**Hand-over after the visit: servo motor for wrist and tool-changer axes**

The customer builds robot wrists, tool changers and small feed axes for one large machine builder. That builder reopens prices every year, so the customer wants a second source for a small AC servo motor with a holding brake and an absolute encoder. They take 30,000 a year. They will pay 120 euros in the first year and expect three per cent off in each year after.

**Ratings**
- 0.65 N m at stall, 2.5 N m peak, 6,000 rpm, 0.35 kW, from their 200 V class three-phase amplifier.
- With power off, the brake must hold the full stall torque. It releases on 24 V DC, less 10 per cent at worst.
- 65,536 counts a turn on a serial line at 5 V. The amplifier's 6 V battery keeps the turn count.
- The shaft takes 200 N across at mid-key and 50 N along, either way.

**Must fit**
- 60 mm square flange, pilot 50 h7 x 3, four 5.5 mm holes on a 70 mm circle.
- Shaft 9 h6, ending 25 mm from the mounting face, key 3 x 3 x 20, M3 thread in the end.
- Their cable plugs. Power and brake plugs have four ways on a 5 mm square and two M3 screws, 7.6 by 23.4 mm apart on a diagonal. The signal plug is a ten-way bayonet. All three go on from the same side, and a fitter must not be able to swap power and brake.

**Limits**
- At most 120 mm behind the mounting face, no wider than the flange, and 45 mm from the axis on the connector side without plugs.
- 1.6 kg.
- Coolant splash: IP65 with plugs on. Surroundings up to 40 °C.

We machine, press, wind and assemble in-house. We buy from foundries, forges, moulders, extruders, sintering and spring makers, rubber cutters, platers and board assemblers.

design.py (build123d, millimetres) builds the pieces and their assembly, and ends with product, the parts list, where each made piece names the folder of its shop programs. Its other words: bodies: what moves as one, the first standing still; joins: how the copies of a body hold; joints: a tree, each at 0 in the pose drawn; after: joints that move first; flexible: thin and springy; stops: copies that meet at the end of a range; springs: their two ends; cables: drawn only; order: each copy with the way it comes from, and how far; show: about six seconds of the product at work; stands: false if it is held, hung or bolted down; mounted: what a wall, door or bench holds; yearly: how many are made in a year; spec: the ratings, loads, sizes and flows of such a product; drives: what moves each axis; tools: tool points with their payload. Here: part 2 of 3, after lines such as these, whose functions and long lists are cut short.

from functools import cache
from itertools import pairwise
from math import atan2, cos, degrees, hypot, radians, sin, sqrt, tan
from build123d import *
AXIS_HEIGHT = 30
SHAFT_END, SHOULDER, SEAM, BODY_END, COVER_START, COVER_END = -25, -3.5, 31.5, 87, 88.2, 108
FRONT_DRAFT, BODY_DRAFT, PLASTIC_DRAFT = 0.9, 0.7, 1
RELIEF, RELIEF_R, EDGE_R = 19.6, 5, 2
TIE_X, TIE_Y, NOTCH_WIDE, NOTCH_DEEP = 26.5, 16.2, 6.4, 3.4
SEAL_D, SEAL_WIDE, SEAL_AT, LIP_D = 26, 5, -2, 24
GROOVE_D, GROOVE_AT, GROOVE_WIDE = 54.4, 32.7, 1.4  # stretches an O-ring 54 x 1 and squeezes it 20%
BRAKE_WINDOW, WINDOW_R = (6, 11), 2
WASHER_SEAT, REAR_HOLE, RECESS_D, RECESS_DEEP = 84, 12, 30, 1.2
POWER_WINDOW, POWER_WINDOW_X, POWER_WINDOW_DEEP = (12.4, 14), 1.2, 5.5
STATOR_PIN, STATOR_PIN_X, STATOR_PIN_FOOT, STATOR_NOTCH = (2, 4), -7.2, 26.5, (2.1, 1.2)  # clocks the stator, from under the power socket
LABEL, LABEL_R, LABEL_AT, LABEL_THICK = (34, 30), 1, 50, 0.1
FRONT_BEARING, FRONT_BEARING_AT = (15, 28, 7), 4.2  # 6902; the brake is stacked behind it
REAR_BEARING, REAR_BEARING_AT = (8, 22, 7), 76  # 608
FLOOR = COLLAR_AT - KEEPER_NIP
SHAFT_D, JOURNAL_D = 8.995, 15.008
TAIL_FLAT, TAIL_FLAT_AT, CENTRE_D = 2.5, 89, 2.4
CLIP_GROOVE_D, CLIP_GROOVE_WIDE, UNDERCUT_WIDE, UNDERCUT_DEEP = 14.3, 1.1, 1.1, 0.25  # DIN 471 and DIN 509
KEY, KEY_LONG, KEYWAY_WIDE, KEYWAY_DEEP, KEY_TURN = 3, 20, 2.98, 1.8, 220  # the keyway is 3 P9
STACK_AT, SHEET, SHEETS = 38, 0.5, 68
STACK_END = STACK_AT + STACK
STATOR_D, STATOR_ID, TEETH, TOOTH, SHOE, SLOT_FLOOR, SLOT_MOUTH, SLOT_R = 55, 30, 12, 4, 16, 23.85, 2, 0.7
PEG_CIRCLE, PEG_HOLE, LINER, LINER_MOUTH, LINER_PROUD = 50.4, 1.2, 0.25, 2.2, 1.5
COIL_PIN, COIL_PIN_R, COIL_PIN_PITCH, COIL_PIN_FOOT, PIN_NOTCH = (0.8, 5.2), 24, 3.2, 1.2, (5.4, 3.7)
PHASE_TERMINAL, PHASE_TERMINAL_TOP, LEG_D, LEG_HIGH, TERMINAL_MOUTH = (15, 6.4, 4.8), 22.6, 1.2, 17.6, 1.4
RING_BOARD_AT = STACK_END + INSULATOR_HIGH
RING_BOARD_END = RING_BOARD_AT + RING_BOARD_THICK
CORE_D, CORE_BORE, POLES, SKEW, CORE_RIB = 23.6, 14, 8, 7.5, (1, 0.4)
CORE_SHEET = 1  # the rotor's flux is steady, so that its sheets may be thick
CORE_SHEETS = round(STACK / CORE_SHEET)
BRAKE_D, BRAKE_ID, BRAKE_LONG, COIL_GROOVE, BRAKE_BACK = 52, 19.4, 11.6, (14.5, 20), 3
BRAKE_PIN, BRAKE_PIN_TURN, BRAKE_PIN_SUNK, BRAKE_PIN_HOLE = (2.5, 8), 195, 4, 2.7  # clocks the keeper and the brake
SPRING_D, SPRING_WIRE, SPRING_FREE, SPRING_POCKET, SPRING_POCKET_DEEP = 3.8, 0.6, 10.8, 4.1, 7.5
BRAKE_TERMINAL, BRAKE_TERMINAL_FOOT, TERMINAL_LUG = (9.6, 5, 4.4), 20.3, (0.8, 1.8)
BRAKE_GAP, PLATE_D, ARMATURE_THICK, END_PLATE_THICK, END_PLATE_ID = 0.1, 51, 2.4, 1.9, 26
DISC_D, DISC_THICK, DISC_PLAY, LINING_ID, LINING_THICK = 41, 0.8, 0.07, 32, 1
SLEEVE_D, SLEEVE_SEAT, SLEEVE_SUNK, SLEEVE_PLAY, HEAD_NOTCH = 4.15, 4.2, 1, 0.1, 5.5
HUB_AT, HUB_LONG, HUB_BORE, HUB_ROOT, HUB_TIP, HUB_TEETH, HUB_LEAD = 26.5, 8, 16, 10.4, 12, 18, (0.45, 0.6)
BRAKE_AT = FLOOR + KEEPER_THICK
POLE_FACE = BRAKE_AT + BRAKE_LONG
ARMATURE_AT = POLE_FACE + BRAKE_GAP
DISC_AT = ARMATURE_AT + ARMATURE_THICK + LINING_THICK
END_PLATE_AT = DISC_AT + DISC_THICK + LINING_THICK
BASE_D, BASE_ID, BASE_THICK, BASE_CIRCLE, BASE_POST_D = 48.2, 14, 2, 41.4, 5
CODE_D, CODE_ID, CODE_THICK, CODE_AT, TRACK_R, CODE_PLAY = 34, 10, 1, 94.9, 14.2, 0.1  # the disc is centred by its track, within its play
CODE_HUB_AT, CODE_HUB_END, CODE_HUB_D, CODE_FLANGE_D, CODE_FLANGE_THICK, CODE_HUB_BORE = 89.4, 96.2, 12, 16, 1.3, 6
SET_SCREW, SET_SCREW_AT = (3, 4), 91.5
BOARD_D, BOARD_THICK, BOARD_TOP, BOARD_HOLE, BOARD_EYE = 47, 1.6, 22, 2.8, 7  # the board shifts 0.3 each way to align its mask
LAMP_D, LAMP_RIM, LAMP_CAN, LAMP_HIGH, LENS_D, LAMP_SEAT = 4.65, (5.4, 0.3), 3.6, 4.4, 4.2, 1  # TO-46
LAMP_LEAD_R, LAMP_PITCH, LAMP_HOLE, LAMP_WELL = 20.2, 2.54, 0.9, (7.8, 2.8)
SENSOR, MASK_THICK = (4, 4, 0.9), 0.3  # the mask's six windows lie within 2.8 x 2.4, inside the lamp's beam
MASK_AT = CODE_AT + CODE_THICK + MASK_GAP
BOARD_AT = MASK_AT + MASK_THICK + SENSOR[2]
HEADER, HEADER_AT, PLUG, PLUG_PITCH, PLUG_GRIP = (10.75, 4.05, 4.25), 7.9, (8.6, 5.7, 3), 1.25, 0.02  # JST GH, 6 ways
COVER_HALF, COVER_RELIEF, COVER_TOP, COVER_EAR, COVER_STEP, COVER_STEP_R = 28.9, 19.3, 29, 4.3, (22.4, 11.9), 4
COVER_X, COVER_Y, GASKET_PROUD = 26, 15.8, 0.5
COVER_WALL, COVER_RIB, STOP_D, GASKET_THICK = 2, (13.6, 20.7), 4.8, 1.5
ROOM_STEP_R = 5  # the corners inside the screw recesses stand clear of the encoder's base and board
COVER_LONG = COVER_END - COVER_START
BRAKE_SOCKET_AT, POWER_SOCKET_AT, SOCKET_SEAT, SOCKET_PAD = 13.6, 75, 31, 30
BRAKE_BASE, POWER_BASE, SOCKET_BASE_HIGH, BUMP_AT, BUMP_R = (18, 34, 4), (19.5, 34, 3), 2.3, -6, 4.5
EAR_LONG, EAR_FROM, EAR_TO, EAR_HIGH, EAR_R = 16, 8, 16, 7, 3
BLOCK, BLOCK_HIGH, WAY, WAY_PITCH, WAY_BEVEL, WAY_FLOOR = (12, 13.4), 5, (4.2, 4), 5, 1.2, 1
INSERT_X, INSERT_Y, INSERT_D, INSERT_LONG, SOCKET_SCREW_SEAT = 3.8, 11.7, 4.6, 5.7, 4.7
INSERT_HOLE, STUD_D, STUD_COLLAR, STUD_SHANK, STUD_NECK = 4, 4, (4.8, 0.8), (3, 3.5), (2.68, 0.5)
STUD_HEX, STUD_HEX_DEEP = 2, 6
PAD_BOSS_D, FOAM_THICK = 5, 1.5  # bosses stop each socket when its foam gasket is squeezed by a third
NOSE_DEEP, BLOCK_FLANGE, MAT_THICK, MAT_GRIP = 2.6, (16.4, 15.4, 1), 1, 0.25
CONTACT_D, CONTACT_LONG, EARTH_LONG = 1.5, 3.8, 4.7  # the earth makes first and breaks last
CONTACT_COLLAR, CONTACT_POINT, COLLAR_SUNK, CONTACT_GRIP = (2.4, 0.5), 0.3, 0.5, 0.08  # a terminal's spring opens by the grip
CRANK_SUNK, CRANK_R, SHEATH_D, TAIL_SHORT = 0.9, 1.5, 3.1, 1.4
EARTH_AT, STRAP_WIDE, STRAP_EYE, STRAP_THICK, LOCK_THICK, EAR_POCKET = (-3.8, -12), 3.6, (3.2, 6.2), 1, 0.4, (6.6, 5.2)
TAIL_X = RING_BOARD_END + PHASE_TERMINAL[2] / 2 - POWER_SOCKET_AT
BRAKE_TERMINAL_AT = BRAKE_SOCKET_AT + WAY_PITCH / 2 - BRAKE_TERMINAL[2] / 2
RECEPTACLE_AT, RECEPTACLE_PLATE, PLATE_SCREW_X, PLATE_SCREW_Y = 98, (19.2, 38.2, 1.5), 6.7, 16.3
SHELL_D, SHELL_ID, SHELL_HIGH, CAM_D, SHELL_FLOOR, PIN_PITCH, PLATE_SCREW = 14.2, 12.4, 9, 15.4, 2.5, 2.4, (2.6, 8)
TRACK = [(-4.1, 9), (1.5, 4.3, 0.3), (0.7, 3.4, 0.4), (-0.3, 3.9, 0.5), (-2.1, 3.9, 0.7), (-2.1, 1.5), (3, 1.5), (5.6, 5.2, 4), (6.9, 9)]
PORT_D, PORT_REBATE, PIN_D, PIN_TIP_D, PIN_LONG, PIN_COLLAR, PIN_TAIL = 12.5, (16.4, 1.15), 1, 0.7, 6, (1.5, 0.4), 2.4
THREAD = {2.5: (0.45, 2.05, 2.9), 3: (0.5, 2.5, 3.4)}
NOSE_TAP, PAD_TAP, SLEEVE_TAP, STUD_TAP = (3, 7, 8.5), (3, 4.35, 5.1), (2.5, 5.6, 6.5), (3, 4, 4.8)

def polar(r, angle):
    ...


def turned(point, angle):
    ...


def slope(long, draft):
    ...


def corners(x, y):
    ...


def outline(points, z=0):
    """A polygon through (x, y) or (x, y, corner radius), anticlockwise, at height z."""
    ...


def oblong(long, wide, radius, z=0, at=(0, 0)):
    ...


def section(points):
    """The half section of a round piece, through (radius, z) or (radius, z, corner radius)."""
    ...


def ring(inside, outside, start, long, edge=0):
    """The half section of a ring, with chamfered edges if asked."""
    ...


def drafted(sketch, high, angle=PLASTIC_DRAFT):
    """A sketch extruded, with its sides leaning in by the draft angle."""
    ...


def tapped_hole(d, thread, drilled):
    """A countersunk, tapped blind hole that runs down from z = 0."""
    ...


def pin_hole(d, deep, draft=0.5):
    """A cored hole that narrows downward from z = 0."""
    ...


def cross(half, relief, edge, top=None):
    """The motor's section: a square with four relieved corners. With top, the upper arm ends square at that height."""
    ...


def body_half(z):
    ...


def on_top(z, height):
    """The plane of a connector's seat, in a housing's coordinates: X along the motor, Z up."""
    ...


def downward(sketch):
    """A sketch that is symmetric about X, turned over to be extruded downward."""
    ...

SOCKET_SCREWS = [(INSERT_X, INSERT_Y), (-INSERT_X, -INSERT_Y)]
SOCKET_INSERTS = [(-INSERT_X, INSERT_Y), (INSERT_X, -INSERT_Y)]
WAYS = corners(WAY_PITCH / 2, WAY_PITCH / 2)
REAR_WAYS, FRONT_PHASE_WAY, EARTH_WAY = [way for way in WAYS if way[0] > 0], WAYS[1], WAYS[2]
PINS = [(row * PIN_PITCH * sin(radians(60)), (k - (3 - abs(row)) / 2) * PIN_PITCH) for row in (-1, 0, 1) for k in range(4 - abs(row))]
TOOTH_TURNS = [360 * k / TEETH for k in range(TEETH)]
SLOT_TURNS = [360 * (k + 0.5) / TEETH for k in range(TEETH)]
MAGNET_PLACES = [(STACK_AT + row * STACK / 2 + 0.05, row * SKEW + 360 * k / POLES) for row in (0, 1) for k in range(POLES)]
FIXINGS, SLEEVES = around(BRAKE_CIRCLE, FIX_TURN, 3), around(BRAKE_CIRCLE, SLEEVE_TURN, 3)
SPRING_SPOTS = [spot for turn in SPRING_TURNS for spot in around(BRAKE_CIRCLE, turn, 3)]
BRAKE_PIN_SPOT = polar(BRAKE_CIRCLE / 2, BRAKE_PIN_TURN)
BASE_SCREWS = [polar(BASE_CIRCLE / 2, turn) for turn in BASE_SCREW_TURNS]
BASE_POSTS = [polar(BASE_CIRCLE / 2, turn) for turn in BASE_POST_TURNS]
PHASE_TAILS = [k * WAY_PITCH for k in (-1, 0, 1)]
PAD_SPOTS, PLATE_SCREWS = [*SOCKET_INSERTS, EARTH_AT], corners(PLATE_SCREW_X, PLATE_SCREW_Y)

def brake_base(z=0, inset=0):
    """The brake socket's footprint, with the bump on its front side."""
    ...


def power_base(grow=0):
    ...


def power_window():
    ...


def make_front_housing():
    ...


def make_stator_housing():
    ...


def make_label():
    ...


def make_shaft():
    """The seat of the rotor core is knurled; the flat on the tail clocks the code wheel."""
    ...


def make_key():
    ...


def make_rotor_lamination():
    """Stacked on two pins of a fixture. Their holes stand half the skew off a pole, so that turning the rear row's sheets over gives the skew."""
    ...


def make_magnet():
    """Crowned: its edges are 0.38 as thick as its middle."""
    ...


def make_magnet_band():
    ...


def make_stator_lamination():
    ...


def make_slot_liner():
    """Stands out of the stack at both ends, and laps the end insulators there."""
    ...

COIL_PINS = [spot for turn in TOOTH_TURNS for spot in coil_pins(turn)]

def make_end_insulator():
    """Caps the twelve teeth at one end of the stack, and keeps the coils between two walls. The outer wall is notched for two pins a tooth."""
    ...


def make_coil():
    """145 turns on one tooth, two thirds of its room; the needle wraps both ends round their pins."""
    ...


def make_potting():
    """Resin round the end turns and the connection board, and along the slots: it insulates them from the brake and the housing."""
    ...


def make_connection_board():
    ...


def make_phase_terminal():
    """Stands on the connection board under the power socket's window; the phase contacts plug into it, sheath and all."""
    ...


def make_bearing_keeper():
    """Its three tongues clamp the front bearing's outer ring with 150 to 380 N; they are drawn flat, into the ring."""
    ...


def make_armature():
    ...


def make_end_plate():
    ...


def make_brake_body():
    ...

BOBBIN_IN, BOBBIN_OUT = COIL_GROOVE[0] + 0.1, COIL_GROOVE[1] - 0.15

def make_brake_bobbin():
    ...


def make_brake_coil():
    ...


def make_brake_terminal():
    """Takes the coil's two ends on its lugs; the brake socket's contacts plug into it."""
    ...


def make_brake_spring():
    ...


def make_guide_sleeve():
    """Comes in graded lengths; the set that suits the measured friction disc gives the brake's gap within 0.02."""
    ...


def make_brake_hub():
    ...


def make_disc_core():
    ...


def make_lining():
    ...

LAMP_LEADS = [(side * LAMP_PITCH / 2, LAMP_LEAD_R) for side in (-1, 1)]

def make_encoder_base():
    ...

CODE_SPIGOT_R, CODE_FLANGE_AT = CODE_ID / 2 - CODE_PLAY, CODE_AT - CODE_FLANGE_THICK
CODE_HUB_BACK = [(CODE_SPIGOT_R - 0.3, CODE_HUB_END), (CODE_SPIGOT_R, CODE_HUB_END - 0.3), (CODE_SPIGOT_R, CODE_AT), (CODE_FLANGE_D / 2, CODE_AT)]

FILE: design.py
CODE_HUB_FRONT = [(CODE_HUB_D / 2 - 0.3, CODE_HUB_AT), (CODE_HUB_D / 2, CODE_HUB_AT + 0.3), (CODE_HUB_D / 2, CODE_FLANGE_AT), (CODE_FLANGE_D / 2, CODE_FLANGE_AT),
                  (CODE_FLANGE_D / 2, CODE_AT)]
CODE_HUB_HOLE = [(CODE_HUB_BORE / 2 + 0.3, CODE_HUB_AT), (CODE_HUB_BORE / 2, CODE_HUB_AT + 0.3), (CODE_HUB_BORE / 2, CODE_HUB_END)]


def make_encoder_hub():
    """Slides along the shaft until the disc meets a feeler on the mask; its set screw, reached between the posts, then locks it on the flat."""
    with BuildPart() as hub:
        revolve(section([*CODE_HUB_FRONT, *CODE_HUB_BACK[-2::-1], *CODE_HUB_HOLE[::-1]]), Axis.Z)
        with BuildSketch(Plane.YZ):
            with Locations((0, SET_SCREW_AT)):
                Circle(SET_SCREW[0] / 2)
        extrude(amount=CODE_HUB_D / 2, mode=Mode.SUBTRACT)
    return hub.part


def make_code_disc():
    with BuildPart() as disc:
        revolve(ring(CODE_ID, CODE_D, 0, CODE_THICK, 0.15), Axis.Z)
    return disc.part


def make_lamp():
    """An infrared diode behind a collimating lens, with its leads bent up past the disc to the board."""
    reach, (rim_d, rim) = BOARD_AT + BOARD_THICK + 0.5 - BODY_END - BASE_THICK, LAMP_RIM
    with BuildPart() as can:
        with BuildSketch(Plane.XZ):
            with BuildLine():
                Polyline((0, LAMP_HIGH), (0, 0), (rim_d / 2, 0), (rim_d / 2, rim), (LAMP_D / 2, rim), (LAMP_D / 2, LAMP_CAN), (LENS_D / 2, LAMP_CAN))
                TangentArc((0, LAMP_HIGH), (LENS_D / 2, LAMP_CAN), tangent=(1, 0))
            make_face()
        revolve(axis=Axis.Z)
    with BuildPart() as lamp:
        with Locations((0, TRACK_R, LAMP_SEAT)):
            add(can.part)
        lead = outline([(TRACK_R - 0.2, LAMP_SEAT), (TRACK_R - 0.2, 0.1, 0.6), (LAMP_LEAD_R + 0.2, 0.1, 0.7), (LAMP_LEAD_R + 0.2, reach), (LAMP_LEAD_R - 0.2, reach),
                        (LAMP_LEAD_R - 0.2, 0.5, 0.3), (TRACK_R + 0.2, 0.5, 0.2), (TRACK_R + 0.2, LAMP_SEAT)])
        for side in (-1, 1):
            extrude(Plane.YZ.offset(side * LAMP_PITCH / 2) * lead, 0.25, both=True)
    return lamp.part


def make_sensor():
    with BuildPart() as sensor:
        extrude(oblong(*SENSOR[:2], 0.2, at=(0, TRACK_R)), SENSOR[2])
    return sensor.part


def make_mask():
    with BuildPart() as mask:
        extrude(oblong(*SENSOR[:2], 0.2, at=(0, TRACK_R)), MASK_THICK)
    return mask.part


def make_encoder_board():
    with BuildPart() as board:
        with BuildSketch():
            Circle(BOARD_D / 2)
            with Locations((0, BOARD_TOP)):
                Rectangle(BOARD_D, BOARD_D, align=(Align.CENTER, Align.MIN), mode=Mode.SUBTRACT)
            Circle(BOARD_EYE / 2, mode=Mode.SUBTRACT)
            with Locations(*BASE_POSTS):
                Circle(BOARD_HOLE / 2, mode=Mode.SUBTRACT)
            with Locations(*LAMP_LEADS):
                Circle(LAMP_HOLE / 2, mode=Mode.SUBTRACT)
        extrude(amount=BOARD_THICK)
    return board.part


PLUG_FLOOR, PLUG_MIDDLE = HEADER_AT + HEADER[1] / 2 - 0.8, HEADER[2] / 2


def plug_face(grip=0):
    """The plug's section, with the key that lets it in one way round only."""
    x, low, high = PLUG[0] / 2 + grip, PLUG_MIDDLE - PLUG[2] / 2 - grip, PLUG_MIDDLE + PLUG[2] / 2 + grip
    return Plane(origin=(0, PLUG_FLOOR, 0), x_dir=(1, 0, 0), z_dir=(0, -1, 0)) * outline(
        [(-x, low), (x, low), (x, low + 1), (x + 0.4, low + 1), (x + 0.4, high), (-x - 0.4, high), (-x - 0.4, low + 1), (-x, low + 1)])


def make_header():
    with BuildPart() as header:
        extrude(oblong(*HEADER[:2], 0.2, at=(0, HEADER_AT)), HEADER[2])
        extrude(plug_face(), HEADER[1], mode=Mode.SUBTRACT)
    return header.part


def make_plug():
    with BuildPart() as plug:
        extrude(plug_face(PLUG_GRIP), PLUG[1])
    return plug.part


def cover_room():
    """The outline of the room inside the cover, with a rib along each upper corner for the receptacle's screws."""
    side, relief, (step_x, step_y), (rib_x, rib_y) = COVER_HALF - COVER_WALL, COVER_RELIEF - COVER_WALL, COVER_STEP, COVER_RIB
    step_x, step_y = step_x - COVER_WALL, step_y - COVER_WALL
    right = [(relief, -side, 0.8), (relief, -rib_y, 2), (step_x, -relief, 1), (step_x, -step_y, ROOM_STEP_R), (side, -step_y, 0.8), (side, step_y, 0.8),
             (step_x, step_y, ROOM_STEP_R), (step_x, relief, 1), (relief, rib_y, 0.8), (rib_x, rib_y, 0.8), (rib_x, side, 0.8)]
    return outline(right + [(-x, y, r) for x, y, r in reversed(right)])


def make_encoder_cover():
    lean, (step_x, step_y), port = slope(COVER_EAR, PLASTIC_DRAFT), COVER_STEP, on_top(RECEPTACLE_AT - COVER_START, COVER_TOP).location
    with BuildSketch(Plane.XY.offset(COVER_EAR)) as stepped:
        add(outline(cross(COVER_HALF - lean, COVER_RELIEF - lean, EDGE_R - lean, COVER_TOP + 1)))
        for x, y in corners(step_x + 10, step_y + 10):
            add(oblong(20, 20, COVER_STEP_R, at=(x, y)), mode=Mode.SUBTRACT)
        fillet([v for v in stepped.vertices() if abs(abs(v.Y) - step_y) < 1e-4 and abs(v.X) > COVER_HALF - 1], 1.5)
        fillet([v for v in stepped.vertices() if abs(abs(v.X) - step_x) < 1e-4 and abs(v.Y) > COVER_RELIEF - 1], 1.2)
    with BuildPart() as cover:
        add(drafted(stepped.sketch, COVER_LONG - COVER_EAR))
        fillet(cover.edges().group_by(Axis.Z)[-1].filter_by(lambda edge: edge.center().Y < COVER_TOP + 0.3), 0.6)
        add(drafted(outline(cross(COVER_HALF, COVER_RELIEF, EDGE_R, COVER_TOP + 1)), COVER_EAR))
        split(bisect_by=Plane.XZ.offset(-COVER_TOP), keep=Keep.TOP)
        add(drafted(cover_room(), COVER_LONG - COVER_WALL), mode=Mode.SUBTRACT)
        with Locations(*corners(COVER_X, COVER_Y)):
            add(pin_hole(STOP_D, COVER_START - BODY_END, 2))  # stops that set the gasket's squeeze
        with Locations(*[(x, y, COVER_EAR) for x, y in corners(COVER_X, COVER_Y)]):
            add(pin_hole(3.3, COVER_EAR + COVER_START - BODY_END), mode=Mode.SUBTRACT)
        with Locations(port):
            add(pin_hole(PORT_D + 0.1, 3.5, 1), mode=Mode.SUBTRACT)
            add(pin_hole(*PORT_REBATE, 0), mode=Mode.SUBTRACT)
        with Locations(*[port * Pos(spot) for spot in PLATE_SCREWS]):
            add(pin_hole(0.85 * PLATE_SCREW[0], 7.1), mode=Mode.SUBTRACT)
        for x, y in ((0, PLATE_SCREW_Y), (0, -PLATE_SCREW_Y)):  # the ribs are cored between their screws
            add(drafted(port * Pos(x, y) * downward(oblong(7.4, 2.4, 0.9)), 6.4, 1.5), mode=Mode.SUBTRACT)
    return cover.part


def make_cover_gasket():
    with BuildPart() as gasket:
        with BuildSketch():
            add(outline(cross(COVER_HALF + GASKET_PROUD, COVER_RELIEF + GASKET_PROUD / 2, EDGE_R)))
            add(cover_room(), mode=Mode.SUBTRACT)
            with Locations(*corners(COVER_X, COVER_Y)):
                Circle(STOP_D / 2, mode=Mode.SUBTRACT)
        extrude(amount=GASKET_THICK)
    return gasket.part


# ======== Connectors; Z is up, X along the motor

def ear(side, bevel=False):
    """One of a socket's two ears; the brake socket has one bevelled corner."""
    x = EAR_LONG / 2
    far = [(-x + 1.8, EAR_TO), (-x, EAR_TO - 1.8)] if bevel else [(-x, EAR_TO, EAR_R)]
    return outline([turned(p, 0 if side > 0 else 180) for p in [(-x, EAR_FROM), (x, EAR_FROM), (x, EAR_TO, EAR_R), *far]], SOCKET_BASE_HIGH)


def contact_ways(key):
    """The block's four ways. The front two are bevelled toward the flange (key -1: power) or away from it (1: brake), so that neither plug enters the other socket."""
    a, b = WAY[0] / 2, WAY[1] / 2
    square = [(x, y, 0.3) for x, y in corners(a, b)]
    keyed = [turned(p, 90 - 90 * key) for p in [(a, b - WAY_BEVEL), (a - WAY_BEVEL, b), (-a, b, 0.3), (-a, -b, 0.3), (a - WAY_BEVEL, -b), (a, WAY_BEVEL - b)]]
    with BuildPart() as room:
        for x, y in WAYS:
            add(drafted(Pos(x, y, BLOCK_HIGH) * downward(outline(keyed if x < 0 else square)), BLOCK_HIGH - WAY_FLOOR))
    return room.part


def nose(window, x):
    """Locates a socket in its window, and holds the contacts that are moulded into it."""
    return drafted(Pos(x, 0) * downward(oblong(window[0] - 0.4, window[1] - 0.4, WINDOW_R - 0.2)), NOSE_DEEP, 3)


def pointed(z, way):
    """The half section of a contact's end at z, from the shank to the axis; way: 1 if it points up."""
    return [(CONTACT_D / 2, z - way * CONTACT_POINT), (CONTACT_D / 2 - CONTACT_POINT, z), (0, z)]


def collar(d, size, top):
    return [(d / 2, top - size[1]), (size[0] / 2, top - size[1]), (size[0] / 2, top), (d / 2, top)]


BRAKE_TAIL_END = BRAKE_TERMINAL_FOOT + TAIL_SHORT - SOCKET_SEAT
PHASE_TAIL_END = PHASE_TERMINAL_TOP - PHASE_TERMINAL[1] + TAIL_SHORT - SOCKET_SEAT
CONTACT_SECTION = [*pointed(BRAKE_TAIL_END, -1)[::-1], *collar(CONTACT_D, CONTACT_COLLAR, -COLLAR_SUNK), *pointed(CONTACT_LONG, 1)]
EARTH_SECTION = [(0, -CONTACT_COLLAR[1]), *collar(CONTACT_D, CONTACT_COLLAR, 0)[1:], *pointed(EARTH_LONG, 1)]
PIN_SECTION = [(0, -PIN_TAIL), (PIN_D / 2, -PIN_TAIL), *collar(PIN_D, PIN_COLLAR, (SHELL_FLOOR + PIN_COLLAR[1]) / 2), (PIN_D / 2, SHELL_FLOOR),
               (PIN_TIP_D / 2, SHELL_FLOOR + 0.4), (PIN_TIP_D / 2, PIN_LONG - 0.3), (PIN_TIP_D / 2 - 0.1, PIN_LONG), (0, PIN_LONG)]
# The phase contacts are cranked from their ways, over the stack's edge, to the terminal: their runs, seen from above
REAR_RUN = [(0, 0), (hypot(TAIL_X - WAY_PITCH / 2, WAY_PITCH / 2), 0)]
FRONT_RUN = [(0, 0), (WAY_PITCH / 2, -WAY_PITCH / 2), (TAIL_X + WAY_PITCH / 2, -WAY_PITCH / 2)]
REAR_PHASES = [Location((x, y, 0), (0, 0, degrees(atan2(y, TAIL_X - x)))) for x, y in REAR_WAYS]
STRAP_RUN = Vector(EARTH_AT) - Vector(EARTH_WAY)
STRAP_PLACE = Location((*EARTH_WAY, 0), (0, 0, degrees(atan2(STRAP_RUN.Y, STRAP_RUN.X))))


def make_contact():
    with BuildPart() as contact:
        revolve(section(CONTACT_SECTION), Axis.Z)
    return contact.part


def make_earth_contact():
    with BuildPart() as contact:
        revolve(section(EARTH_SECTION), Axis.Z)
    return contact.part


def make_signal_pin():
    with BuildPart() as pin:
        revolve(section(PIN_SECTION), Axis.Z)
    return pin.part


def crank_path(run):
    return [(*run[0], CONTACT_LONG), *[(*spot, -CRANK_SUNK) for spot in run], (*run[-1], PHASE_TAIL_END)]


def cranked(run):
    with BuildPart() as contact:
        with BuildLine():
            FilletPolyline(*crank_path(run), radius=CRANK_R)
        with BuildSketch(Plane.XY.offset(CONTACT_LONG)):
            Circle(CONTACT_D / 2)
        sweep()
        chamfer([edge for face in contact.faces().filter_by(GeomType.PLANE) for edge in face.edges()], CONTACT_POINT)
    return contact.part


def make_rear_phase_contact():
    return cranked(REAR_RUN)


def make_front_phase_contact():
    return cranked(FRONT_RUN)


def strap_outline():
    with BuildSketch() as strap:
        with Locations((STRAP_RUN.length / 2, 0)):
            SlotCenterToCenter(STRAP_RUN.length, STRAP_WIDE)
        with Locations((STRAP_RUN.length, 0)):
            Circle(STRAP_EYE[1] / 2)
        fillet([v for v in strap.vertices() if 1 < v.X < STRAP_RUN.length], 1)
    return strap.sketch


def make_earth_strap():
    """Leads from the earth contact to a screw of its own in the housing, under the frame's ear."""
    with BuildPart() as strap:
        extrude(strap_outline(), STRAP_THICK)
        with Locations((0, 0, STRAP_THICK)):
            Hole(CONTACT_D / 2, STRAP_THICK)
        with Locations((STRAP_RUN.length, 0, STRAP_THICK)):
            Hole(STRAP_EYE[0] / 2, STRAP_THICK)
    return strap.part


def brake_contacts():
    return [Pos(way) * make_contact() for way in REAR_WAYS]


def power_contacts():
    return [*[place * make_rear_phase_contact() for place in REAR_PHASES], Pos(FRONT_PHASE_WAY) * make_front_phase_contact(),
            Pos(EARTH_WAY) * make_earth_contact(), STRAP_PLACE * make_earth_strap()]


def signal_pins():
    return [Pos(spot) * make_signal_pin() for spot in PINS]


def make_brake_socket():
    with BuildPart() as socket:
        add(drafted(brake_base(), SOCKET_BASE_HIGH))
        for side in (1, -1):
            add(drafted(ear(side, bevel=side < 0), EAR_HIGH - SOCKET_BASE_HIGH))
        add(drafted(oblong(*BLOCK, 0.8, SOCKET_BASE_HIGH), BLOCK_HIGH - SOCKET_BASE_HIGH))
        add(nose(BRAKE_WINDOW, WAY_PITCH / 2))
        add(contact_ways(1), mode=Mode.SUBTRACT)
        add(brake_contacts(), mode=Mode.SUBTRACT)
        with Locations(*[(x, y, EAR_HIGH) for x, y in SOCKET_INSERTS]):
            add(pin_hole(INSERT_D, 0.6), mode=Mode.SUBTRACT)
            add(pin_hole(INSERT_HOLE, INSERT_LONG + 0.3, 0.3), mode=Mode.SUBTRACT)
        with Locations(*[(x, y, EAR_HIGH) for x, y in SOCKET_SCREWS]):
            add(pin_hole(5.8, EAR_HIGH - SOCKET_SCREW_SEAT, 1), mode=Mode.SUBTRACT)
            add(pin_hole(THREAD[2.5][2], EAR_HIGH), mode=Mode.SUBTRACT)
        with Locations(*[(-0.08 * x, y, EAR_HIGH) for x, y in SOCKET_SCREWS]):
            Box(1.2, 3.6, 0.4, mode=Mode.SUBTRACT)
    return socket.part


def socket_gasket(base, window, bosses):
    with BuildPart() as gasket:
        with BuildSketch():
            add(base)
            add(window, mode=Mode.SUBTRACT)
            with Locations(*bosses):
                Circle(PAD_BOSS_D / 2, mode=Mode.SUBTRACT)
        extrude(amount=FOAM_THICK)
    return gasket.part


def make_brake_gasket():
    return socket_gasket(brake_base(inset=0.2), oblong(*BRAKE_WINDOW, WINDOW_R, at=(WAY_PITCH / 2, 0)), SOCKET_SCREWS)


def make_power_gasket():
    with BuildSketch() as opening:
        add(power_window())
        with Locations((STATOR_PIN_X / 2, 0)):
            SlotCenterToCenter(-STATOR_PIN_X, STATOR_PIN[0] + 0.2)
    return socket_gasket(power_base(0.2), opening.sketch, PAD_SPOTS)


def plug_seal(tab):
    """A mat that is stretched over the contact block; the plug squeezes it when it is screwed down."""
    with BuildPart() as seal:
        with BuildSketch() as sketch:
            RectangleRounded(EAR_LONG, 2 * EAR_FROM, 0.5)
            if tab:
                with Locations((BUMP_AT, 0)):
                    Circle(BUMP_R - 0.4)
                fillet([v for v in sketch.vertices() if abs(v.X + EAR_LONG / 2) < 1e-4 and abs(v.Y) < BUMP_R], 2)
            RectangleRounded(BLOCK[0] - 2 * MAT_GRIP, BLOCK[1] - 2 * MAT_GRIP, 0.6, mode=Mode.SUBTRACT)
        extrude(amount=MAT_THICK)
    return seal.part


def make_brake_plug_seal():
    return plug_seal(tab=True)


def make_power_plug_seal():
    return plug_seal(tab=False)


def ear_pockets():
    # The power frame's ears are cored from below; one of them covers the earth's screw and strap
    with BuildPart() as pockets:
        with Locations(*[Location((*turned(EARTH_AT, turn), 0), (180, 0, 0)) for turn in (0, 180)]):
            add(pin_hole(*EAR_POCKET, 3))
        add(drafted(STRAP_PLACE * oblong(STRAP_RUN.length, STRAP_WIDE + 1.2, 0.5, at=(STRAP_RUN.length / 2, 0)), STRAP_THICK + 0.2))
    return pockets.part


def make_power_frame():
    with BuildPart() as frame:
        add(drafted(power_base(), SOCKET_BASE_HIGH))
        for side in (1, -1):
            add(drafted(ear(side), EAR_HIGH - SOCKET_BASE_HIGH))
        add(drafted(oblong(BLOCK[0] + 0.35, BLOCK[1] + 0.35, 0.9), SOCKET_BASE_HIGH), mode=Mode.SUBTRACT)
        add(drafted(oblong(BLOCK_FLANGE[0] + 0.3, BLOCK_FLANGE[1] + 0.3, 1.3), BLOCK_FLANGE[2]), mode=Mode.SUBTRACT)
        with Locations(*[(x, y, EAR_HIGH) for x, y in SOCKET_INSERTS]):
            add(pin_hole(STUD_COLLAR[0] + 0.25, STUD_COLLAR[1]), mode=Mode.SUBTRACT)
            add(pin_hole(STUD_D + 0.3, EAR_HIGH), mode=Mode.SUBTRACT)
        add(ear_pockets(), mode=Mode.SUBTRACT)
    return frame.part


def make_power_block():
    with BuildPart() as block:
        add(drafted(oblong(*BLOCK_FLANGE[:2], 1.2), BLOCK_FLANGE[2]))
        add(drafted(oblong(BLOCK[0] + 0.05, BLOCK[1] + 0.05, 0.8, BLOCK_FLANGE[2]), BLOCK_HIGH - BLOCK_FLANGE[2]))
        add(nose(POWER_WINDOW, POWER_WINDOW_X))
        with Locations(*[(TAIL_X, across, -NOSE_DEEP) for across in PHASE_TAILS]):  # a sheath on each tail, down into the terminal's mouth
            add(pin_hole(SHEATH_D, SOCKET_SEAT - NOSE_DEEP - PHASE_TERMINAL_TOP + TERMINAL_MOUTH - 0.2))
        add(contact_ways(-1), mode=Mode.SUBTRACT)
        add(power_contacts(), mode=Mode.SUBTRACT)
    return block.part


STUD_BODY = [(STUD_NECK[0] / 2, 0), (STUD_D / 2, 0), (STUD_D / 2, EAR_HIGH - STUD_COLLAR[1]), (STUD_COLLAR[0] / 2, EAR_HIGH - STUD_COLLAR[1]),
             (STUD_COLLAR[0] / 2, EAR_HIGH), (0, EAR_HIGH)]


def make_socket_stud():
    """Holds the power frame down by its collar, and takes the plug's screw; a hex key passes through that thread to turn it."""
    (d, long), (neck, neck_long) = STUD_SHANK, STUD_NECK
    with BuildPart() as stud:
        revolve(section([(0, -long), (d / 2, -long), (d / 2, -neck_long), (neck / 2, -neck_long), *STUD_BODY]), Axis.Z)
        with Locations((0, 0, EAR_HIGH)):
            add(tapped_hole(*STUD_TAP), mode=Mode.SUBTRACT)
        with BuildSketch(Plane.XY.offset(EAR_HIGH)):
            RegularPolygon(STUD_HEX / 2, 6, major_radius=False)
        extrude(amount=-STUD_HEX_DEEP, mode=Mode.SUBTRACT)
    return stud.part


def make_receptacle():
    """The plug's two lugs run down the funnels and turn clockwise under the cams, where its seal lifts them behind the detents."""
    long, wide, thick = RECEPTACLE_PLATE
    lean, spigot = slope(SHELL_HIGH - thick, PLASTIC_DRAFT), PORT_D / 2 - 0.05
    with BuildPart() as track:
        extrude(Plane.XZ * outline(TRACK), CAM_D, dir=(0, -1, 0))
    with BuildPart() as cams:
        revolve(section([(SHELL_D / 2 - 0.4, thick), (CAM_D / 2, thick), (CAM_D / 2, SHELL_HIGH - 1.2), (SHELL_D / 2 - 0.4, SHELL_HIGH - 0.3)]), Axis.Z)
        with PolarLocations(0, 2):
            add(track.part, mode=Mode.SUBTRACT)
    with BuildPart() as receptacle:
        add(drafted(oblong(long, wide, 2.5), thick))
        revolve(section([(0, 0), (spigot - 1.1, 0), (spigot - 1.05, -2), (spigot - 0.3, -2), (spigot - 0.03, -1.6), (spigot, 0), (SHELL_D / 2, 0),
                         (SHELL_D / 2, SHELL_HIGH), (SHELL_ID / 2, SHELL_HIGH), (SHELL_ID / 2 - lean, SHELL_FLOOR), (0, SHELL_FLOOR)]), Axis.Z)
        add(cams.part)
        add(drafted(oblong(1.6, 1.2, 0.3, SHELL_FLOOR, (SHELL_ID / 2 - 0.1, 0)), SHELL_HIGH - SHELL_FLOOR - 1))  # key
        add(signal_pins(), mode=Mode.SUBTRACT)
        with Locations(*[(x, y, thick) for x, y in PLATE_SCREWS]):
            Hole(PLATE_SCREW[0] / 2 + 0.15, thick)
    return receptacle.part


# ======== Standard parts

def make_insert():
    # Its knurls, as wide as its rim, melt into the hole's wall and are left out
    with BuildPart() as insert:
        revolve(section([(1.5, -INSERT_LONG), (INSERT_HOLE / 2 - 0.03, -INSERT_LONG), (INSERT_HOLE / 2, -0.6), (INSERT_D / 2, -0.6),
                         (INSERT_D / 2, 0), (1.85, 0), (1.5, -0.35)]), Axis.Z)
    return insert.part


def make_lock_washer():
    # DIN 6798 A 3.2, pressed flat and without its teeth
    with BuildPart() as washer:
        revolve(ring(3.2, 6, 0, LOCK_THICK), Axis.Z)
    return washer.part


def spring_pin(d, long):
    # ISO 8752, sprung shut in its hole and without its slit
    with BuildPart() as pin:
        revolve(ring(0.6 * d, d + 0.04, 0, long, 0.07 * d), Axis.Z)
    return pin.part


def make_coil_pin():
    # The knurl on its foot, which cuts into the hole's wall, is left out
    with BuildPart() as pin:
        Cylinder(COIL_PIN[0] / 2, COIL_PIN[1], align=(Align.CENTER, Align.CENTER, Align.MIN))
        chamfer(pin.edges().filter_by(GeomType.CIRCLE), 0.15)
    return pin.part


def shank(d, long, point=None):
    tip, run = point or (d * 0.38, d * 0.12)
    return [(0, -long), (tip, -long), (d / 2, run - long), (d / 2, 0)]


def socket_screw(d, long, head, key):
    """head: its half section, from the bearing face up."""
    with BuildPart() as screw:
        revolve(section([*shank(d, long), *head, (0, head[-1][1])]), Axis.Z)
        with BuildSketch(Plane.XY.offset(head[-1][1])):
            RegularPolygon(key / 2, 6, major_radius=False)
        extrude(amount=-0.55 * head[-1][1], mode=Mode.SUBTRACT)
    return screw.part


def cap_screw(d, long):
    """ISO 4762."""
    r, key = {2.5: (2.25, 2), 3: (2.75, 2.5)}[d]
    return socket_screw(d, long, [(r, 0), (r, 0.9 * d), (r - 0.1 * d, d)], key)


def set_screw(d, long):
    """ISO 4026."""
    with BuildPart() as screw:
        revolve(section([*shank(d, long), (0, 0)]), Axis.Z)
        with BuildSketch():
            RegularPolygon(d / 4, 6, major_radius=False)
        extrude(amount=-0.4 * d, mode=Mode.SUBTRACT)
    return screw.part


def button_screw(long):
    """ISO 7380, M2.5."""
    return socket_screw(2.5, long, [(2.35, 0), (2.35, 0.25), (1.9, 0.95, 2), (1, 1.4)], 1.5)


def cross_screw(d, long, head_d, head_high, point=None):
    """A pan head with a cross recess: ISO 7045, or with a point a thread-forming screw."""
    r = head_d / 2
    with BuildPart() as screw:
        revolve(section([*shank(d, long, point), (r, 0), (r, head_high * 0.85, head_high * 0.5), (r * 0.4, head_high), (0, head_high)]), Axis.Z)
        wing = outline([(-0.15 * r, head_high * 0.35), (0.15 * r, head_high * 0.35), (0.6 * r, head_high), (-0.6 * r, head_high)])
        for plane in (Plane.XZ, Plane.YZ):
            extrude(plane * wing, 0.13 * r, both=True, mode=Mode.SUBTRACT)
    return screw.part


def bearing_rings(bore, outside, wide):
    """The inner ring, and the outer one with the balls and shields."""
    parting, track, ball = bore + 0.32 * (outside - bore), (bore + outside) / 4, 0.14 * (outside - bore)
    with BuildPart() as inner:
        revolve(ring(bore, parting, 0, wide, 0.3), Axis.Z)
        with Locations((0, 0, wide / 2)):
            Torus(track, ball + 0.02, mode=Mode.SUBTRACT)
    with BuildPart() as outer:
        revolve(ring(parting + 0.1, outside, 0, wide, 0.3), Axis.Z)
        for start in (0, wide - 0.4):
            revolve(ring(parting, outside - 0.27 * (outside - bore), start, 0.4), Axis.Z, mode=Mode.SUBTRACT)
        with Locations((0, 0, wide / 2)):
            Torus(track, ball)
    return inner.part, outer.part

def make_lip_seal():
    shaft, r = JOURNAL_D / 2, SEAL_D / 2
    with BuildPart() as seal:
        revolve(section([(shaft + 0.1, 0.2), (shaft + 0.9, 0.8), (shaft + 1.6, 0.8), (shaft + 1.8, 0.3), (r - 2.2, 0.3), (r - 2, 0.7), (r - 1.6, 0.7), (r - 1.4, 0),
                         (r - 0.4, 0), (r, 0.4), (r, SEAL_WIDE - 0.6), (r - 0.3, SEAL_WIDE), (r - 1.4, SEAL_WIDE), (r - 1.4, 2), (shaft + 2.2, 2),
                         (shaft + 2.2, 4.4), (shaft + 0.8, 4.4), (shaft - 0.1, 3.5), (shaft + 0.8, 1.8), (shaft + 0.05, 0.6)]), Axis.Z)
    return seal.part


def o_ring(bore, cord):
    with BuildPart() as seal:
        Torus((bore + cord) / 2, cord / 2)
    return seal.part


def make_circlip():
    """DIN 471, 15 x 1."""
    with BuildPart() as clip:
        with BuildSketch():
            with Locations((0, -0.5)):
                Circle(CLIP_GROOVE_D / 2 + 1.7)
            with Locations((-2.2, 8.7), (2.2, 8.7)):
                RectangleRounded(3.4, 4, 1.2)
                Circle(0.85, mode=Mode.SUBTRACT)
            Circle(CLIP_GROOVE_D / 2, mode=Mode.SUBTRACT)
            Rectangle(1.2, 12, align=(Align.CENTER, Align.MIN), mode=Mode.SUBTRACT)
        extrude(amount=1)
    return clip.part


def make_wave_washer():
    """Three waves; drawn 0.15 into the bearing that it presses."""
    high, thick = WASHER_SEAT - REAR_BEARING_AT - REAR_BEARING[2] + 0.15, 0.3
    with BuildPart() as washer:
        with BuildLine() as rims:
            for r in (7.9, 10.75):
                Spline([(*polar(r, a), (high - thick) * (1 + cos(radians(3 * a))) / 2) for a in range(0, 360, 15)], periodic=True)
        add(Solid.extrude(Face.make_surface_from_curves(*rims.line.edges()), (0, 0, thick)))
    return washer.part


# ======== Assembly

MOTOR = Location(Plane(origin=(0, 0, AXIS_HEIGHT), x_dir=(0, 1, 0), z_dir=(1, 0, 0)))


def along(station, spot=(0, 0), turn=0, flip=False):
    """A place on the motor's axis or beside it; flip turns the piece's Z toward the shaft's end."""
    return MOTOR * Location((*spot, station), (0, 0, turn)) * Location((0, 0, 0), (0, 180 * flip, 0))


def above(station, height, spot=(0, 0), turn=0):
    """A place on top of the motor, at a height above the axis."""
    return Location((station + spot[0], spot[1], AXIS_HEIGHT + height), (0, 0, turn))


def point(station, spot=(0, 0)):
    return [station, spot[0], AXIS_HEIGHT + spot[1]]


if __name__ == "__main__":
    stator_sheet, rotor_sheet, magnet, liner, coil = make_stator_lamination(), make_rotor_lamination(), make_magnet(), make_slot_liner(), make_coil()
    insulator, spring, sleeve, lining = make_end_insulator(), make_brake_spring(), make_guide_sleeve(), make_lining()
    contact, rear_phase, coil_pin, pin = make_contact(), make_rear_phase_contact(), make_coil_pin(), make_signal_pin()
    insert, stud, power_seat = make_insert(), make_socket_stud(), above(POWER_SOCKET_AT, SOCKET_SEAT)
    front_inner, front_outer = bearing_rings(*FRONT_BEARING)
    rear_inner, rear_outer = bearing_rings(*REAR_BEARING)
    tie_screw, cover_screw, fix_screw = cap_screw(3, 35), cap_screw(3, 12), cap_screw(2.5, 16)
    sleeve_screw, base_screw, pan_screw = button_screw(12), button_screw(5), cross_screw(2.5, 8, 5, 2.1)
    plate_screw, board_screw = cross_screw(*PLATE_SCREW, 4.9, 2.15, (0.25, 2.1)), cross_screw(2.2, 6.5, 4.2, 1.8, (0.2, 1.75))
    label_plane = Plane(origin=(LABEL_AT, body_half(LABEL_AT), AXIS_HEIGHT), x_dir=(*polar(1, 180 - BODY_DRAFT), 0), z_dir=(*polar(1, 90 - BODY_DRAFT), 0))
    assembly = Compound(children=[
        along(0) * make_front_housing(),  # Front housing-1
        along(0) * make_stator_housing(),  # Stator housing-1
        *[along(NOTCH_DEEP, spot, flip=True) * tie_screw for spot in corners(TIE_X, TIE_Y)],  # Housing screw
        along(GROOVE_AT + GROOVE_WIDE / 2) * o_ring(GROOVE_D, 1),  # Housing O-ring-1
        along(SEAL_AT) * make_lip_seal(),  # Lip seal-1
        Location(label_plane) * make_label(),  # Label-1
        along(0, turn=KEY_TURN) * make_shaft(),  # Shaft-1
        along(0, turn=KEY_TURN) * make_key(),  # Key-1
        along(FRONT_BEARING_AT - 1) * make_circlip(),  # Circlip-1
        along(FRONT_BEARING_AT) * front_inner,  # Front bearing inner-1
        along(FRONT_BEARING_AT) * front_outer,  # Front bearing outer-1
        along(REAR_BEARING_AT) * rear_inner,  # Rear bearing inner-1
        along(REAR_BEARING_AT) * rear_outer,  # Rear bearing outer-1
        along(WASHER_SEAT, flip=True) * make_wave_washer(),  # Wave washer-1
        *[along(STACK_AT + k * CORE_SHEET) * rotor_sheet for k in range(CORE_SHEETS // 2)],  # Rotor lamination
        *[along(STACK_AT + (k + 1) * CORE_SHEET, turn=SKEW, flip=True) * rotor_sheet for k in range(CORE_SHEETS // 2, CORE_SHEETS)],  # Rotor lamination
        *[along(station, turn=turn) * magnet for station, turn in MAGNET_PLACES],  # Magnet
        along(STACK_AT) * make_magnet_band(),  # Magnet band-1
        *[along(STACK_AT + k * SHEET) * stator_sheet for k in range(SHEETS)],  # Stator lamination
        *[along(STACK_AT - LINER_PROUD, turn=turn) * liner for turn in SLOT_TURNS],  # Slot liner
        along(STACK_AT, flip=True) * insulator,  # End insulator-1
        along(STACK_END) * insulator,  # End insulator-2
        *[along(STACK_AT, turn=turn) * coil for turn in TOOTH_TURNS],  # Coil
        *[along(STACK_END + COIL_PIN_FOOT, spot) * coil_pin for spot in COIL_PINS],  # Coil pin
        along(RING_BOARD_AT) * make_connection_board(),  # Connection board-1
        along(RING_BOARD_END) * make_phase_terminal(),  # Phase terminal-1
        along(0) * make_potting(),  # Potting-1
        above(POWER_SOCKET_AT + STATOR_PIN_X, STATOR_PIN_FOOT) * spring_pin(*STATOR_PIN),  # Stator pin-1
        along(FLOOR - BRAKE_PIN_SUNK, BRAKE_PIN_SPOT) * spring_pin(*BRAKE_PIN),  # Brake pin-1
        along(FLOOR) * make_bearing_keeper(),  # Bearing keeper-1
        along(BRAKE_AT) * make_brake_body(),  # Brake body-1
        along(BRAKE_AT + BRAKE_BACK) * make_brake_bobbin(),  # Brake bobbin-1
        along(BRAKE_AT + BRAKE_BACK) * make_brake_coil(),  # Brake coil-1
        along(BRAKE_TERMINAL_AT) * make_brake_terminal(),  # Brake terminal-1
        *[along(POLE_FACE - SPRING_POCKET_DEEP, spot) * spring for spot in SPRING_SPOTS],  # Brake spring
        *[along(POLE_FACE - SLEEVE_SUNK, spot) * sleeve for spot in SLEEVES],  # Guide sleeve
        along(ARMATURE_AT) * make_armature(),  # Armature-1
        along(HUB_AT) * make_brake_hub(),  # Brake hub-1
        along(DISC_AT) * make_disc_core(),  # Disc core-1
        *[along(station) * lining for station in (DISC_AT - LINING_THICK, DISC_AT + DISC_THICK)],  # Lining
        along(END_PLATE_AT) * make_end_plate(),  # End plate-1
        *[along(END_PLATE_AT + END_PLATE_THICK, spot) * sleeve_screw for spot in SLEEVES],  # Sleeve screw
        *[along(POLE_FACE, spot) * fix_screw for spot in FIXINGS],  # Brake screw
        along(BODY_END) * make_encoder_base(),  # Encoder base-1
        *[along(BODY_END + BASE_THICK, spot) * base_screw for spot in BASE_SCREWS],  # Base screw
        along(BODY_END + BASE_THICK) * make_lamp(),  # Lamp-1
        along(0, turn=KEY_TURN) * make_encoder_hub(),  # Encoder hub-1
        along(CODE_AT) * make_code_disc(),  # Code disc-1
        along(SET_SCREW_AT, turn=KEY_TURN) * Location((TAIL_FLAT + SET_SCREW[1], 0, 0), (0, 90, 0)) * set_screw(*SET_SCREW),  # Hub screw-1
        along(BOARD_AT) * make_encoder_board(),  # Encoder board-1
        along(BOARD_AT - SENSOR[2]) * make_sensor(),  # Sensor-1
        along(MASK_AT) * make_mask(),  # Mask-1
        along(BOARD_AT + BOARD_THICK) * make_header(),  # Header-1
        along(BOARD_AT + BOARD_THICK) * make_plug(),  # Plug-1
        *[along(BOARD_AT + BOARD_THICK, spot) * board_screw for spot in BASE_POSTS],  # Board screw
        along((BODY_END + COVER_START - GASKET_THICK) / 2) * make_cover_gasket(),  # Cover gasket-1
        along(COVER_START) * make_encoder_cover(),  # Encoder cover-1
        *[along(COVER_START + COVER_EAR, spot) * cover_screw for spot in corners(COVER_X, COVER_Y)],  # Cover screw
        above(RECEPTACLE_AT, COVER_TOP - PORT_REBATE[1] / 2) * o_ring(PORT_D, 1.5),  # Receptacle O-ring-1
        above(RECEPTACLE_AT, COVER_TOP) * make_receptacle(),  # Receptacle-1
        *[above(RECEPTACLE_AT, COVER_TOP, spot) * pin for spot in PINS],  # Signal pin
        *[above(RECEPTACLE_AT, COVER_TOP + RECEPTACLE_PLATE[2], spot, 20) * plate_screw for spot in PLATE_SCREWS],  # Receptacle screw
        above(BRAKE_SOCKET_AT, (SOCKET_PAD + SOCKET_SEAT - FOAM_THICK) / 2) * make_brake_gasket(),  # Brake gasket-1
        above(BRAKE_SOCKET_AT, SOCKET_SEAT) * make_brake_socket(),  # Brake socket-1
        above(BRAKE_SOCKET_AT, SOCKET_SEAT + SOCKET_BASE_HIGH) * make_brake_plug_seal(),  # Brake plug seal-1
        *[above(BRAKE_SOCKET_AT, SOCKET_SEAT + SOCKET_SCREW_SEAT, spot, 15) * pan_screw for spot in SOCKET_SCREWS],  # Socket screw
        above(POWER_SOCKET_AT, (SOCKET_PAD + SOCKET_SEAT - FOAM_THICK) / 2) * make_power_gasket(),  # Power gasket-1
        power_seat * make_power_block(),  # Power block-1
        power_seat * make_power_frame(),  # Power frame-1
        above(POWER_SOCKET_AT, SOCKET_SEAT + SOCKET_BASE_HIGH) * make_power_plug_seal(),  # Power plug seal-1
        *[above(POWER_SOCKET_AT, SOCKET_SEAT, spot) * stud for spot in SOCKET_INSERTS],  # Socket stud
        *[above(BRAKE_SOCKET_AT, SOCKET_SEAT + EAR_HIGH, spot) * insert for spot in SOCKET_INSERTS],  # Insert
        *[above(BRAKE_SOCKET_AT, SOCKET_SEAT, spot) * contact for spot in REAR_WAYS],  # Contact
        *[power_seat * place * rear_phase for place in REAR_PHASES],  # Rear phase contact
        power_seat * Pos(FRONT_PHASE_WAY) * make_front_phase_contact(),  # Front phase contact-1
        power_seat * Pos(EARTH_WAY) * make_earth_contact(),  # Earth contact-1
        power_seat * STRAP_PLACE * make_earth_strap(),  # Earth strap-1
        power_seat * Pos(*EARTH_AT, STRAP_THICK) * make_lock_washer(),  # Lock washer-1
        power_seat * Pos(*EARTH_AT, STRAP_THICK + LOCK_THICK) * socket_screw(3, 5, [(2.85, 0), (2.85, 0.3), (2.3, 1.1, 2), (1.3, 1.65)], 2),  # Earth screw-1
    ])


def copies(name, first, last=None):
    return [f"{name}-{k}" for k in (range(first, last + 1) if last else range(1, first + 1))]


def made(folder, material, finish, **more):
    return {"folder": folder, "material": material, "finish": finish, **more}


def put(names, way=None, travel=None, **more):
    step = {"put": [names] if isinstance(names, str) else names, **more}
    return {**step, "from": way, "travel": travel} if way else step


def joined(first, second, how):
    return [[a, b, how] for a in ([first] if isinstance(first, str) else first) for b in ([second] if isinstance(second, str) else second)]


def bonded_stack(names):
    return [[a, b, "glue"] for a, b in zip(names, names[1:])]


def lead(d, colour, *route):
    """A wire along corners (across, up, station), each rounded as widely as its legs allow."""
    spots = [Vector(point(z, (x, y))) for x, y, z in route]
    ways, rooms = [(b - a).normalized() for a, b in pairwise(spots)], [(b - a).length / 2 for a, b in pairwise(spots)]
    rooms[0], rooms[-1] = 2 * rooms[0], 2 * rooms[-1]
    through = [(spots[0], ways[0])]
    for spot, (before, after), room in zip(spots[1:], pairwise(ways), map(min, pairwise(rooms))):
        through += [(spot - before * room, before), (spot + after * room, after)]
    through = [a for a, b in pairwise([*through, (spots[-1], ways[-1])]) if (b[0] - a[0]).length > 0.05] + [(spots[-1], ways[-1])]
    return {"d": d, "finish": f"{colour} plastic", "through": [["frame", *([round(v, 2) for v in each] for each in pair)] for pair in through]}


def coil_end(across, high):
    """From the brake's winding up into the gap in the outer pole, and on to a lug of the terminal."""
    tip = BRAKE_TERMINAL_AT + BRAKE_TERMINAL[2] + TERMINAL_LUG[1]
    return [(across, BOBBIN_OUT - 0.4, tip + 1.6), (across, high, tip + 1.6), (across, high, tip - 0.2)]


def signal_route(pin, way):
    """Over the board's edge, down behind the header and up into the plug: the cover comes off by 30 with the plug still in."""
    x, across, middle = pin[0], (way - 2.5) * PLUG_PITCH, BOARD_AT + BOARD_THICK + PLUG_MIDDLE
    lane, over = COVER_END - COVER_WALL - 0.65, BOARD_TOP + 1.6
    return [(pin[1], PIN_END, RECEPTACLE_AT + x), (pin[1], over, RECEPTACLE_AT + x), (across, over - 3, lane), (across, -12, lane), (across, -12, middle),
            (across, PLUG_FLOOR - PLUG[1], middle)]


FRONT, REAR, UP, DOWN, KEY_SIDE = [-1, 0, 0], [1, 0, 0], [0, 0, 1], [0, 0, -1], [0, *polar(1, KEY_TURN)]
STATOR_SHEETS, ROTOR_SHEETS = copies("Stator lamination", SHEETS), copies("Rotor lamination", CORE_SHEETS)
MAGNETS, COILS, WRAP_PINS, SPRINGS = copies("Magnet", 2 * POLES), copies("Coil", TEETH), copies("Coil pin", len(COIL_PINS)), copies("Brake spring", len(SPRING_SPOTS))
PHASE_CONTACTS = [*copies("Rear phase contact", 2), "Front phase contact-1"]
PIN_END = COVER_TOP - PIN_TAIL
SIGNAL_LEADS = list(zip(("grey", "white", "blue", "orange", "black", "red"), (PINS[k] for k in (3, 7, 4, 5, 9, 6))))

product = {
    "name": "AC servo motor, 60 mm flange, with brake and absolute encoder",
    "yearly": 30000,
    "pieces": {
        "Front housing": made("front_housing", "aluminium A380", "black paint"),  # its flange face and pilot are turned bright
        "Stator housing": made("stator_housing", "aluminium A380", "black paint", threads=[
            {"male": False, "d": PAD_TAP[0], "pitch": THREAD[3][0], "from": [y, SOCKET_SEAT, POWER_SOCKET_AT + x], "to": [y, SOCKET_SEAT - PAD_TAP[1], POWER_SOCKET_AT + x]}
            for x, y in SOCKET_INSERTS]),
        "Label": made("label", "PET", "#f5dc1e plastic", flexible=True),
        "Shaft": made("shaft", "steel C45", "steel"),
        "Rotor lamination": made("rotor_lamination", "steel DC01", "steel"),
        "Stator lamination": made("stator_lamination", "electrical steel M400-50A", "steel"),
        "Slot liner": made("slot_liner", "PET", "white plastic", flexible=True),  # polyester film faced with fleece (DMD), class F
        "End insulator": made("end_insulator", "PBT-GF30 V0", "white plastic"),
        "Connection board": made("connection_board", "FR4", "green plastic"),
        "Bearing keeper": made("bearing_keeper", "stainless spring steel 301", "stainless steel", flexible=True),
        "Brake body": made("brake_body", "sintered steel", "blackened steel"),  # pure iron powder without carbon
        "Brake bobbin": made("brake_bobbin", "PA6-GF30 V0", "white plastic"),
        "Brake spring": made("brake_spring", "spring steel", "steel"),
        "Guide sleeve": made("guide_sleeve", "cold-heading steel C10C", "blackened steel"),
        "Armature": made("armature", "steel DC01", "nickel"),
        "End plate": made("end_plate", "steel DC01", "nickel"),
        "Brake hub": made("brake_hub", "sintered steel", "steel"),
        "Disc core": made("disc_core", "stainless steel 304", "stainless steel"),
        "Lining": made("lining", "bakelite", "brown plastic"),  # phenolic friction compound with copper powder
        "Encoder base": made("encoder_base", "PPS-GF40", "black plastic"),
        "Encoder hub": made("encoder_hub", "aluminium 6061-T6", "aluminium"),
        "Encoder board": made("encoder_board", "FR4", "green plastic"),
        "Cover gasket": made("cover_gasket", "rubber NBR", "black rubber"),
        "Encoder cover": made("encoder_cover", "PBT-GF30 V0", "#ee3b40 plastic"),
        "Receptacle": made("receptacle", "PBT-GF30 V0", "black plastic"),
        "Signal pin": made("signal_pin", "brass C260", "gold"),
        "Brake gasket": made("brake_gasket", "foam", "black rubber"),  # both of closed-cell nitrile sponge
        "Power gasket": made("power_gasket", "foam", "black rubber"),
        "Socket stud": made("socket_stud", "brass C260", "brass", threads=[
            {"male": True, "d": STUD_SHANK[0], "pitch": THREAD[3][0], "from": [0, 0, -STUD_NECK[1]], "to": [0, 0, -STUD_SHANK[1]]}]),
        "Brake socket": made("brake_socket", "PBT-GF30 V0", "#566070 plastic"),
        "Brake plug seal": made("brake_plug_seal", "rubber NBR", "black rubber"),
        "Power block": made("power_block", "PBT-GF30 V0", "#566070 plastic"),
        "Power frame": made("power_frame", "PBT-GF30 V0", "black plastic"),
        "Power plug seal": made("power_plug_seal", "rubber NBR", "black rubber"),
        "Contact": made("contact", "brass C260", "gold"),
        "Rear phase contact": made("rear_phase_contact", "brass C260", "gold"),
        "Front phase contact": made("front_phase_contact", "brass C260", "gold"),
        "Earth contact": made("earth_contact", "brass C260", "gold"),
        "Earth strap": made("earth_strap", "brass C260", "gold"),
        "Phase terminal": {"bought": "socket strip, 3 sprung bronze sockets at 5 mm for 1.5 mm pins, right-angle, 250 V 16 A, 150 C", "finish": "black plastic", "grams": 1.1},
        "Brake terminal": {"bought": "socket strip, 2 sprung bronze sockets at 5 mm for 1.5 mm pins, with solder lugs, 150 C", "finish": "black plastic", "grams": 0.5},
        "Coil pin": {"bought": "terminal pin 0.8 x 5.2 with a knurled foot, tinned", "material": "phosphor bronze", "finish": "tin", "grams": 0.02},
        "Stator pin": {"bought": "spring pin ISO 8752 2 x 4", "material": "spring steel", "finish": "blackened steel", "grams": 0.06},
        "Brake pin": {"bought": "spring pin ISO 8752 2.5 x 8", "material": "spring steel", "finish": "blackened steel", "grams": 0.2},
        "Coil": {"bought": "enamelled copper wire 0.265 mm, class 180: a winding of 145 turns", "material": "copper", "finish": "copper", "grams": 6.5},
        "Potting": {"bought": "epoxy casting resin, class F, poured under vacuum", "finish": "clear", "grams": 12.5},
        "Brake coil": {"bought": "enamelled copper wire 0.17 mm, class 180: a winding of 780 turns for 24 V 9 W", "material": "copper", "finish": "copper", "grams": 17.5},
        "Magnet": {"bought": "neodymium arc magnet N45SH, crowned, 8 x 2.5 x 16.9, nickel-plated", "finish": "nickel", "grams": 2.1},
        "Magnet band": {"bought": "aramid cord, wound in epoxy", "finish": "#c8a83c plastic", "grams": 0.9},
        "Key": {"bought": "parallel key DIN 6885 3 x 3 x 20, one end round", "material": "steel C45", "finish": "steel", "grams": 1.4},
        "Circlip": {"bought": "circlip DIN 471 15 x 1", "material": "spring steel", "finish": "blackened steel", "grams": 0.7, "flexible": True},
        "Wave washer": {"bought": "wave spring washer 15.8 x 21.5 x 0.3 for a 22 mm bearing, free height 1.65, 70 N", "material": "spring steel", "finish": "blackened steel", "grams": 0.4, "flexible": True},
        "Lip seal": {"bought": "rotary shaft lip seal 15 x 26 x 5, NBR", "material": "rubber NBR", "finish": "black rubber", "grams": 3},
        "Front bearing inner": {"bought": "BEARING 6902"},
        "Front bearing outer": {"bought": "BEARING 6902"},
        "Rear bearing inner": {"bought": "BEARING 608"},
        "Rear bearing outer": {"bought": "BEARING 608"},
        "Housing O-ring": {"bought": "ORING 54x1", "material": "rubber NBR"},
        "Receptacle O-ring": {"bought": "ORING 12.5x1.5", "material": "rubber NBR"},
        # The machine screws and the studs are set with thread lock; the earth screw has its toothed washer instead.
        "Lock washer": {"bought": "serrated lock washer DIN 6798 A 3.2", "material": "spring steel", "finish": "zinc steel", "grams": 0.05},
        "Housing screw": {"bought": "ISO4762 M3x35", "finish": "blackened steel"},
        "Cover screw": {"bought": "ISO4762 M3x12", "finish": "blackened steel"},
        "Brake screw": {"bought": "ISO4762 M2.5x16"},
        "Sleeve screw": {"bought": "ISO7380 M2.5x12"},
        "Base screw": {"bought": "ISO7380 M2.5x5"},
        "Hub screw": {"bought": "ISO4026 M3x4"},
        "Earth screw": {"bought": "ISO7380 M3x5"},
        "Socket screw": {"bought": "ISO7045 M2.5x8", "finish": "nickel"},
        "Receptacle screw": {"bought": "TAPPING 2.6x8", "finish": "blackened steel"},
        "Board screw": {"bought": "TAPPING 2.2x6.5"},
        "Insert": {"bought": "knurled brass heat-set insert M3 x 5.7", "material": "brass C360", "finish": "brass", "grams": 0.3,
                   "threads": [{"male": False, "d": 3, "pitch": 0.5, "from": [0, 0, 0], "to": [0, 0, -INSERT_LONG]}]},
        "Code disc": {"bought": "glass encoder disc 34 x 10 x 1, 512 lines with absolute tracks", "material": "glass", "finish": "clear", "grams": 2.1},
        "Mask": {"bought": "glass encoder reticle 4 x 4", "material": "glass", "finish": "clear", "grams": 0.02},
        "Sensor": {"bought": "optical encoder sensor, photodiode array with amplifiers, 3.3 V", "finish": "black plastic", "grams": 0.1},
        "Lamp": {"bought": "point-source infrared LED for encoders, 850 nm 20 mA, TO-46 with collimating lens, beam 4.2 mm within 2 degrees", "finish": "nickel", "grams": 0.3},
        "Header": {"bought": "connector header JST GH 6 ways, side entry", "finish": "white plastic", "grams": 0.2},
        "Plug": {"bought": "keyed plug JST GH 6 ways", "finish": "white plastic", "grams": 0.1},
    },
    "bodies": {
        "frame": ["Front housing-1"],
        # The friction disc slides on the hub's teeth, and floats in the gap when the brake lets go
        "rotor": ["Shaft-1", "Key-1", "Circlip-1", "Front bearing inner-1", "Rear bearing inner-1", *ROTOR_SHEETS, *MAGNETS, "Magnet band-1",
                  "Brake hub-1", "Disc core-1", *copies("Lining", 2), "Encoder hub-1", "Code disc-1", "Hub screw-1"],
        "armature": ["Armature-1"],
    },
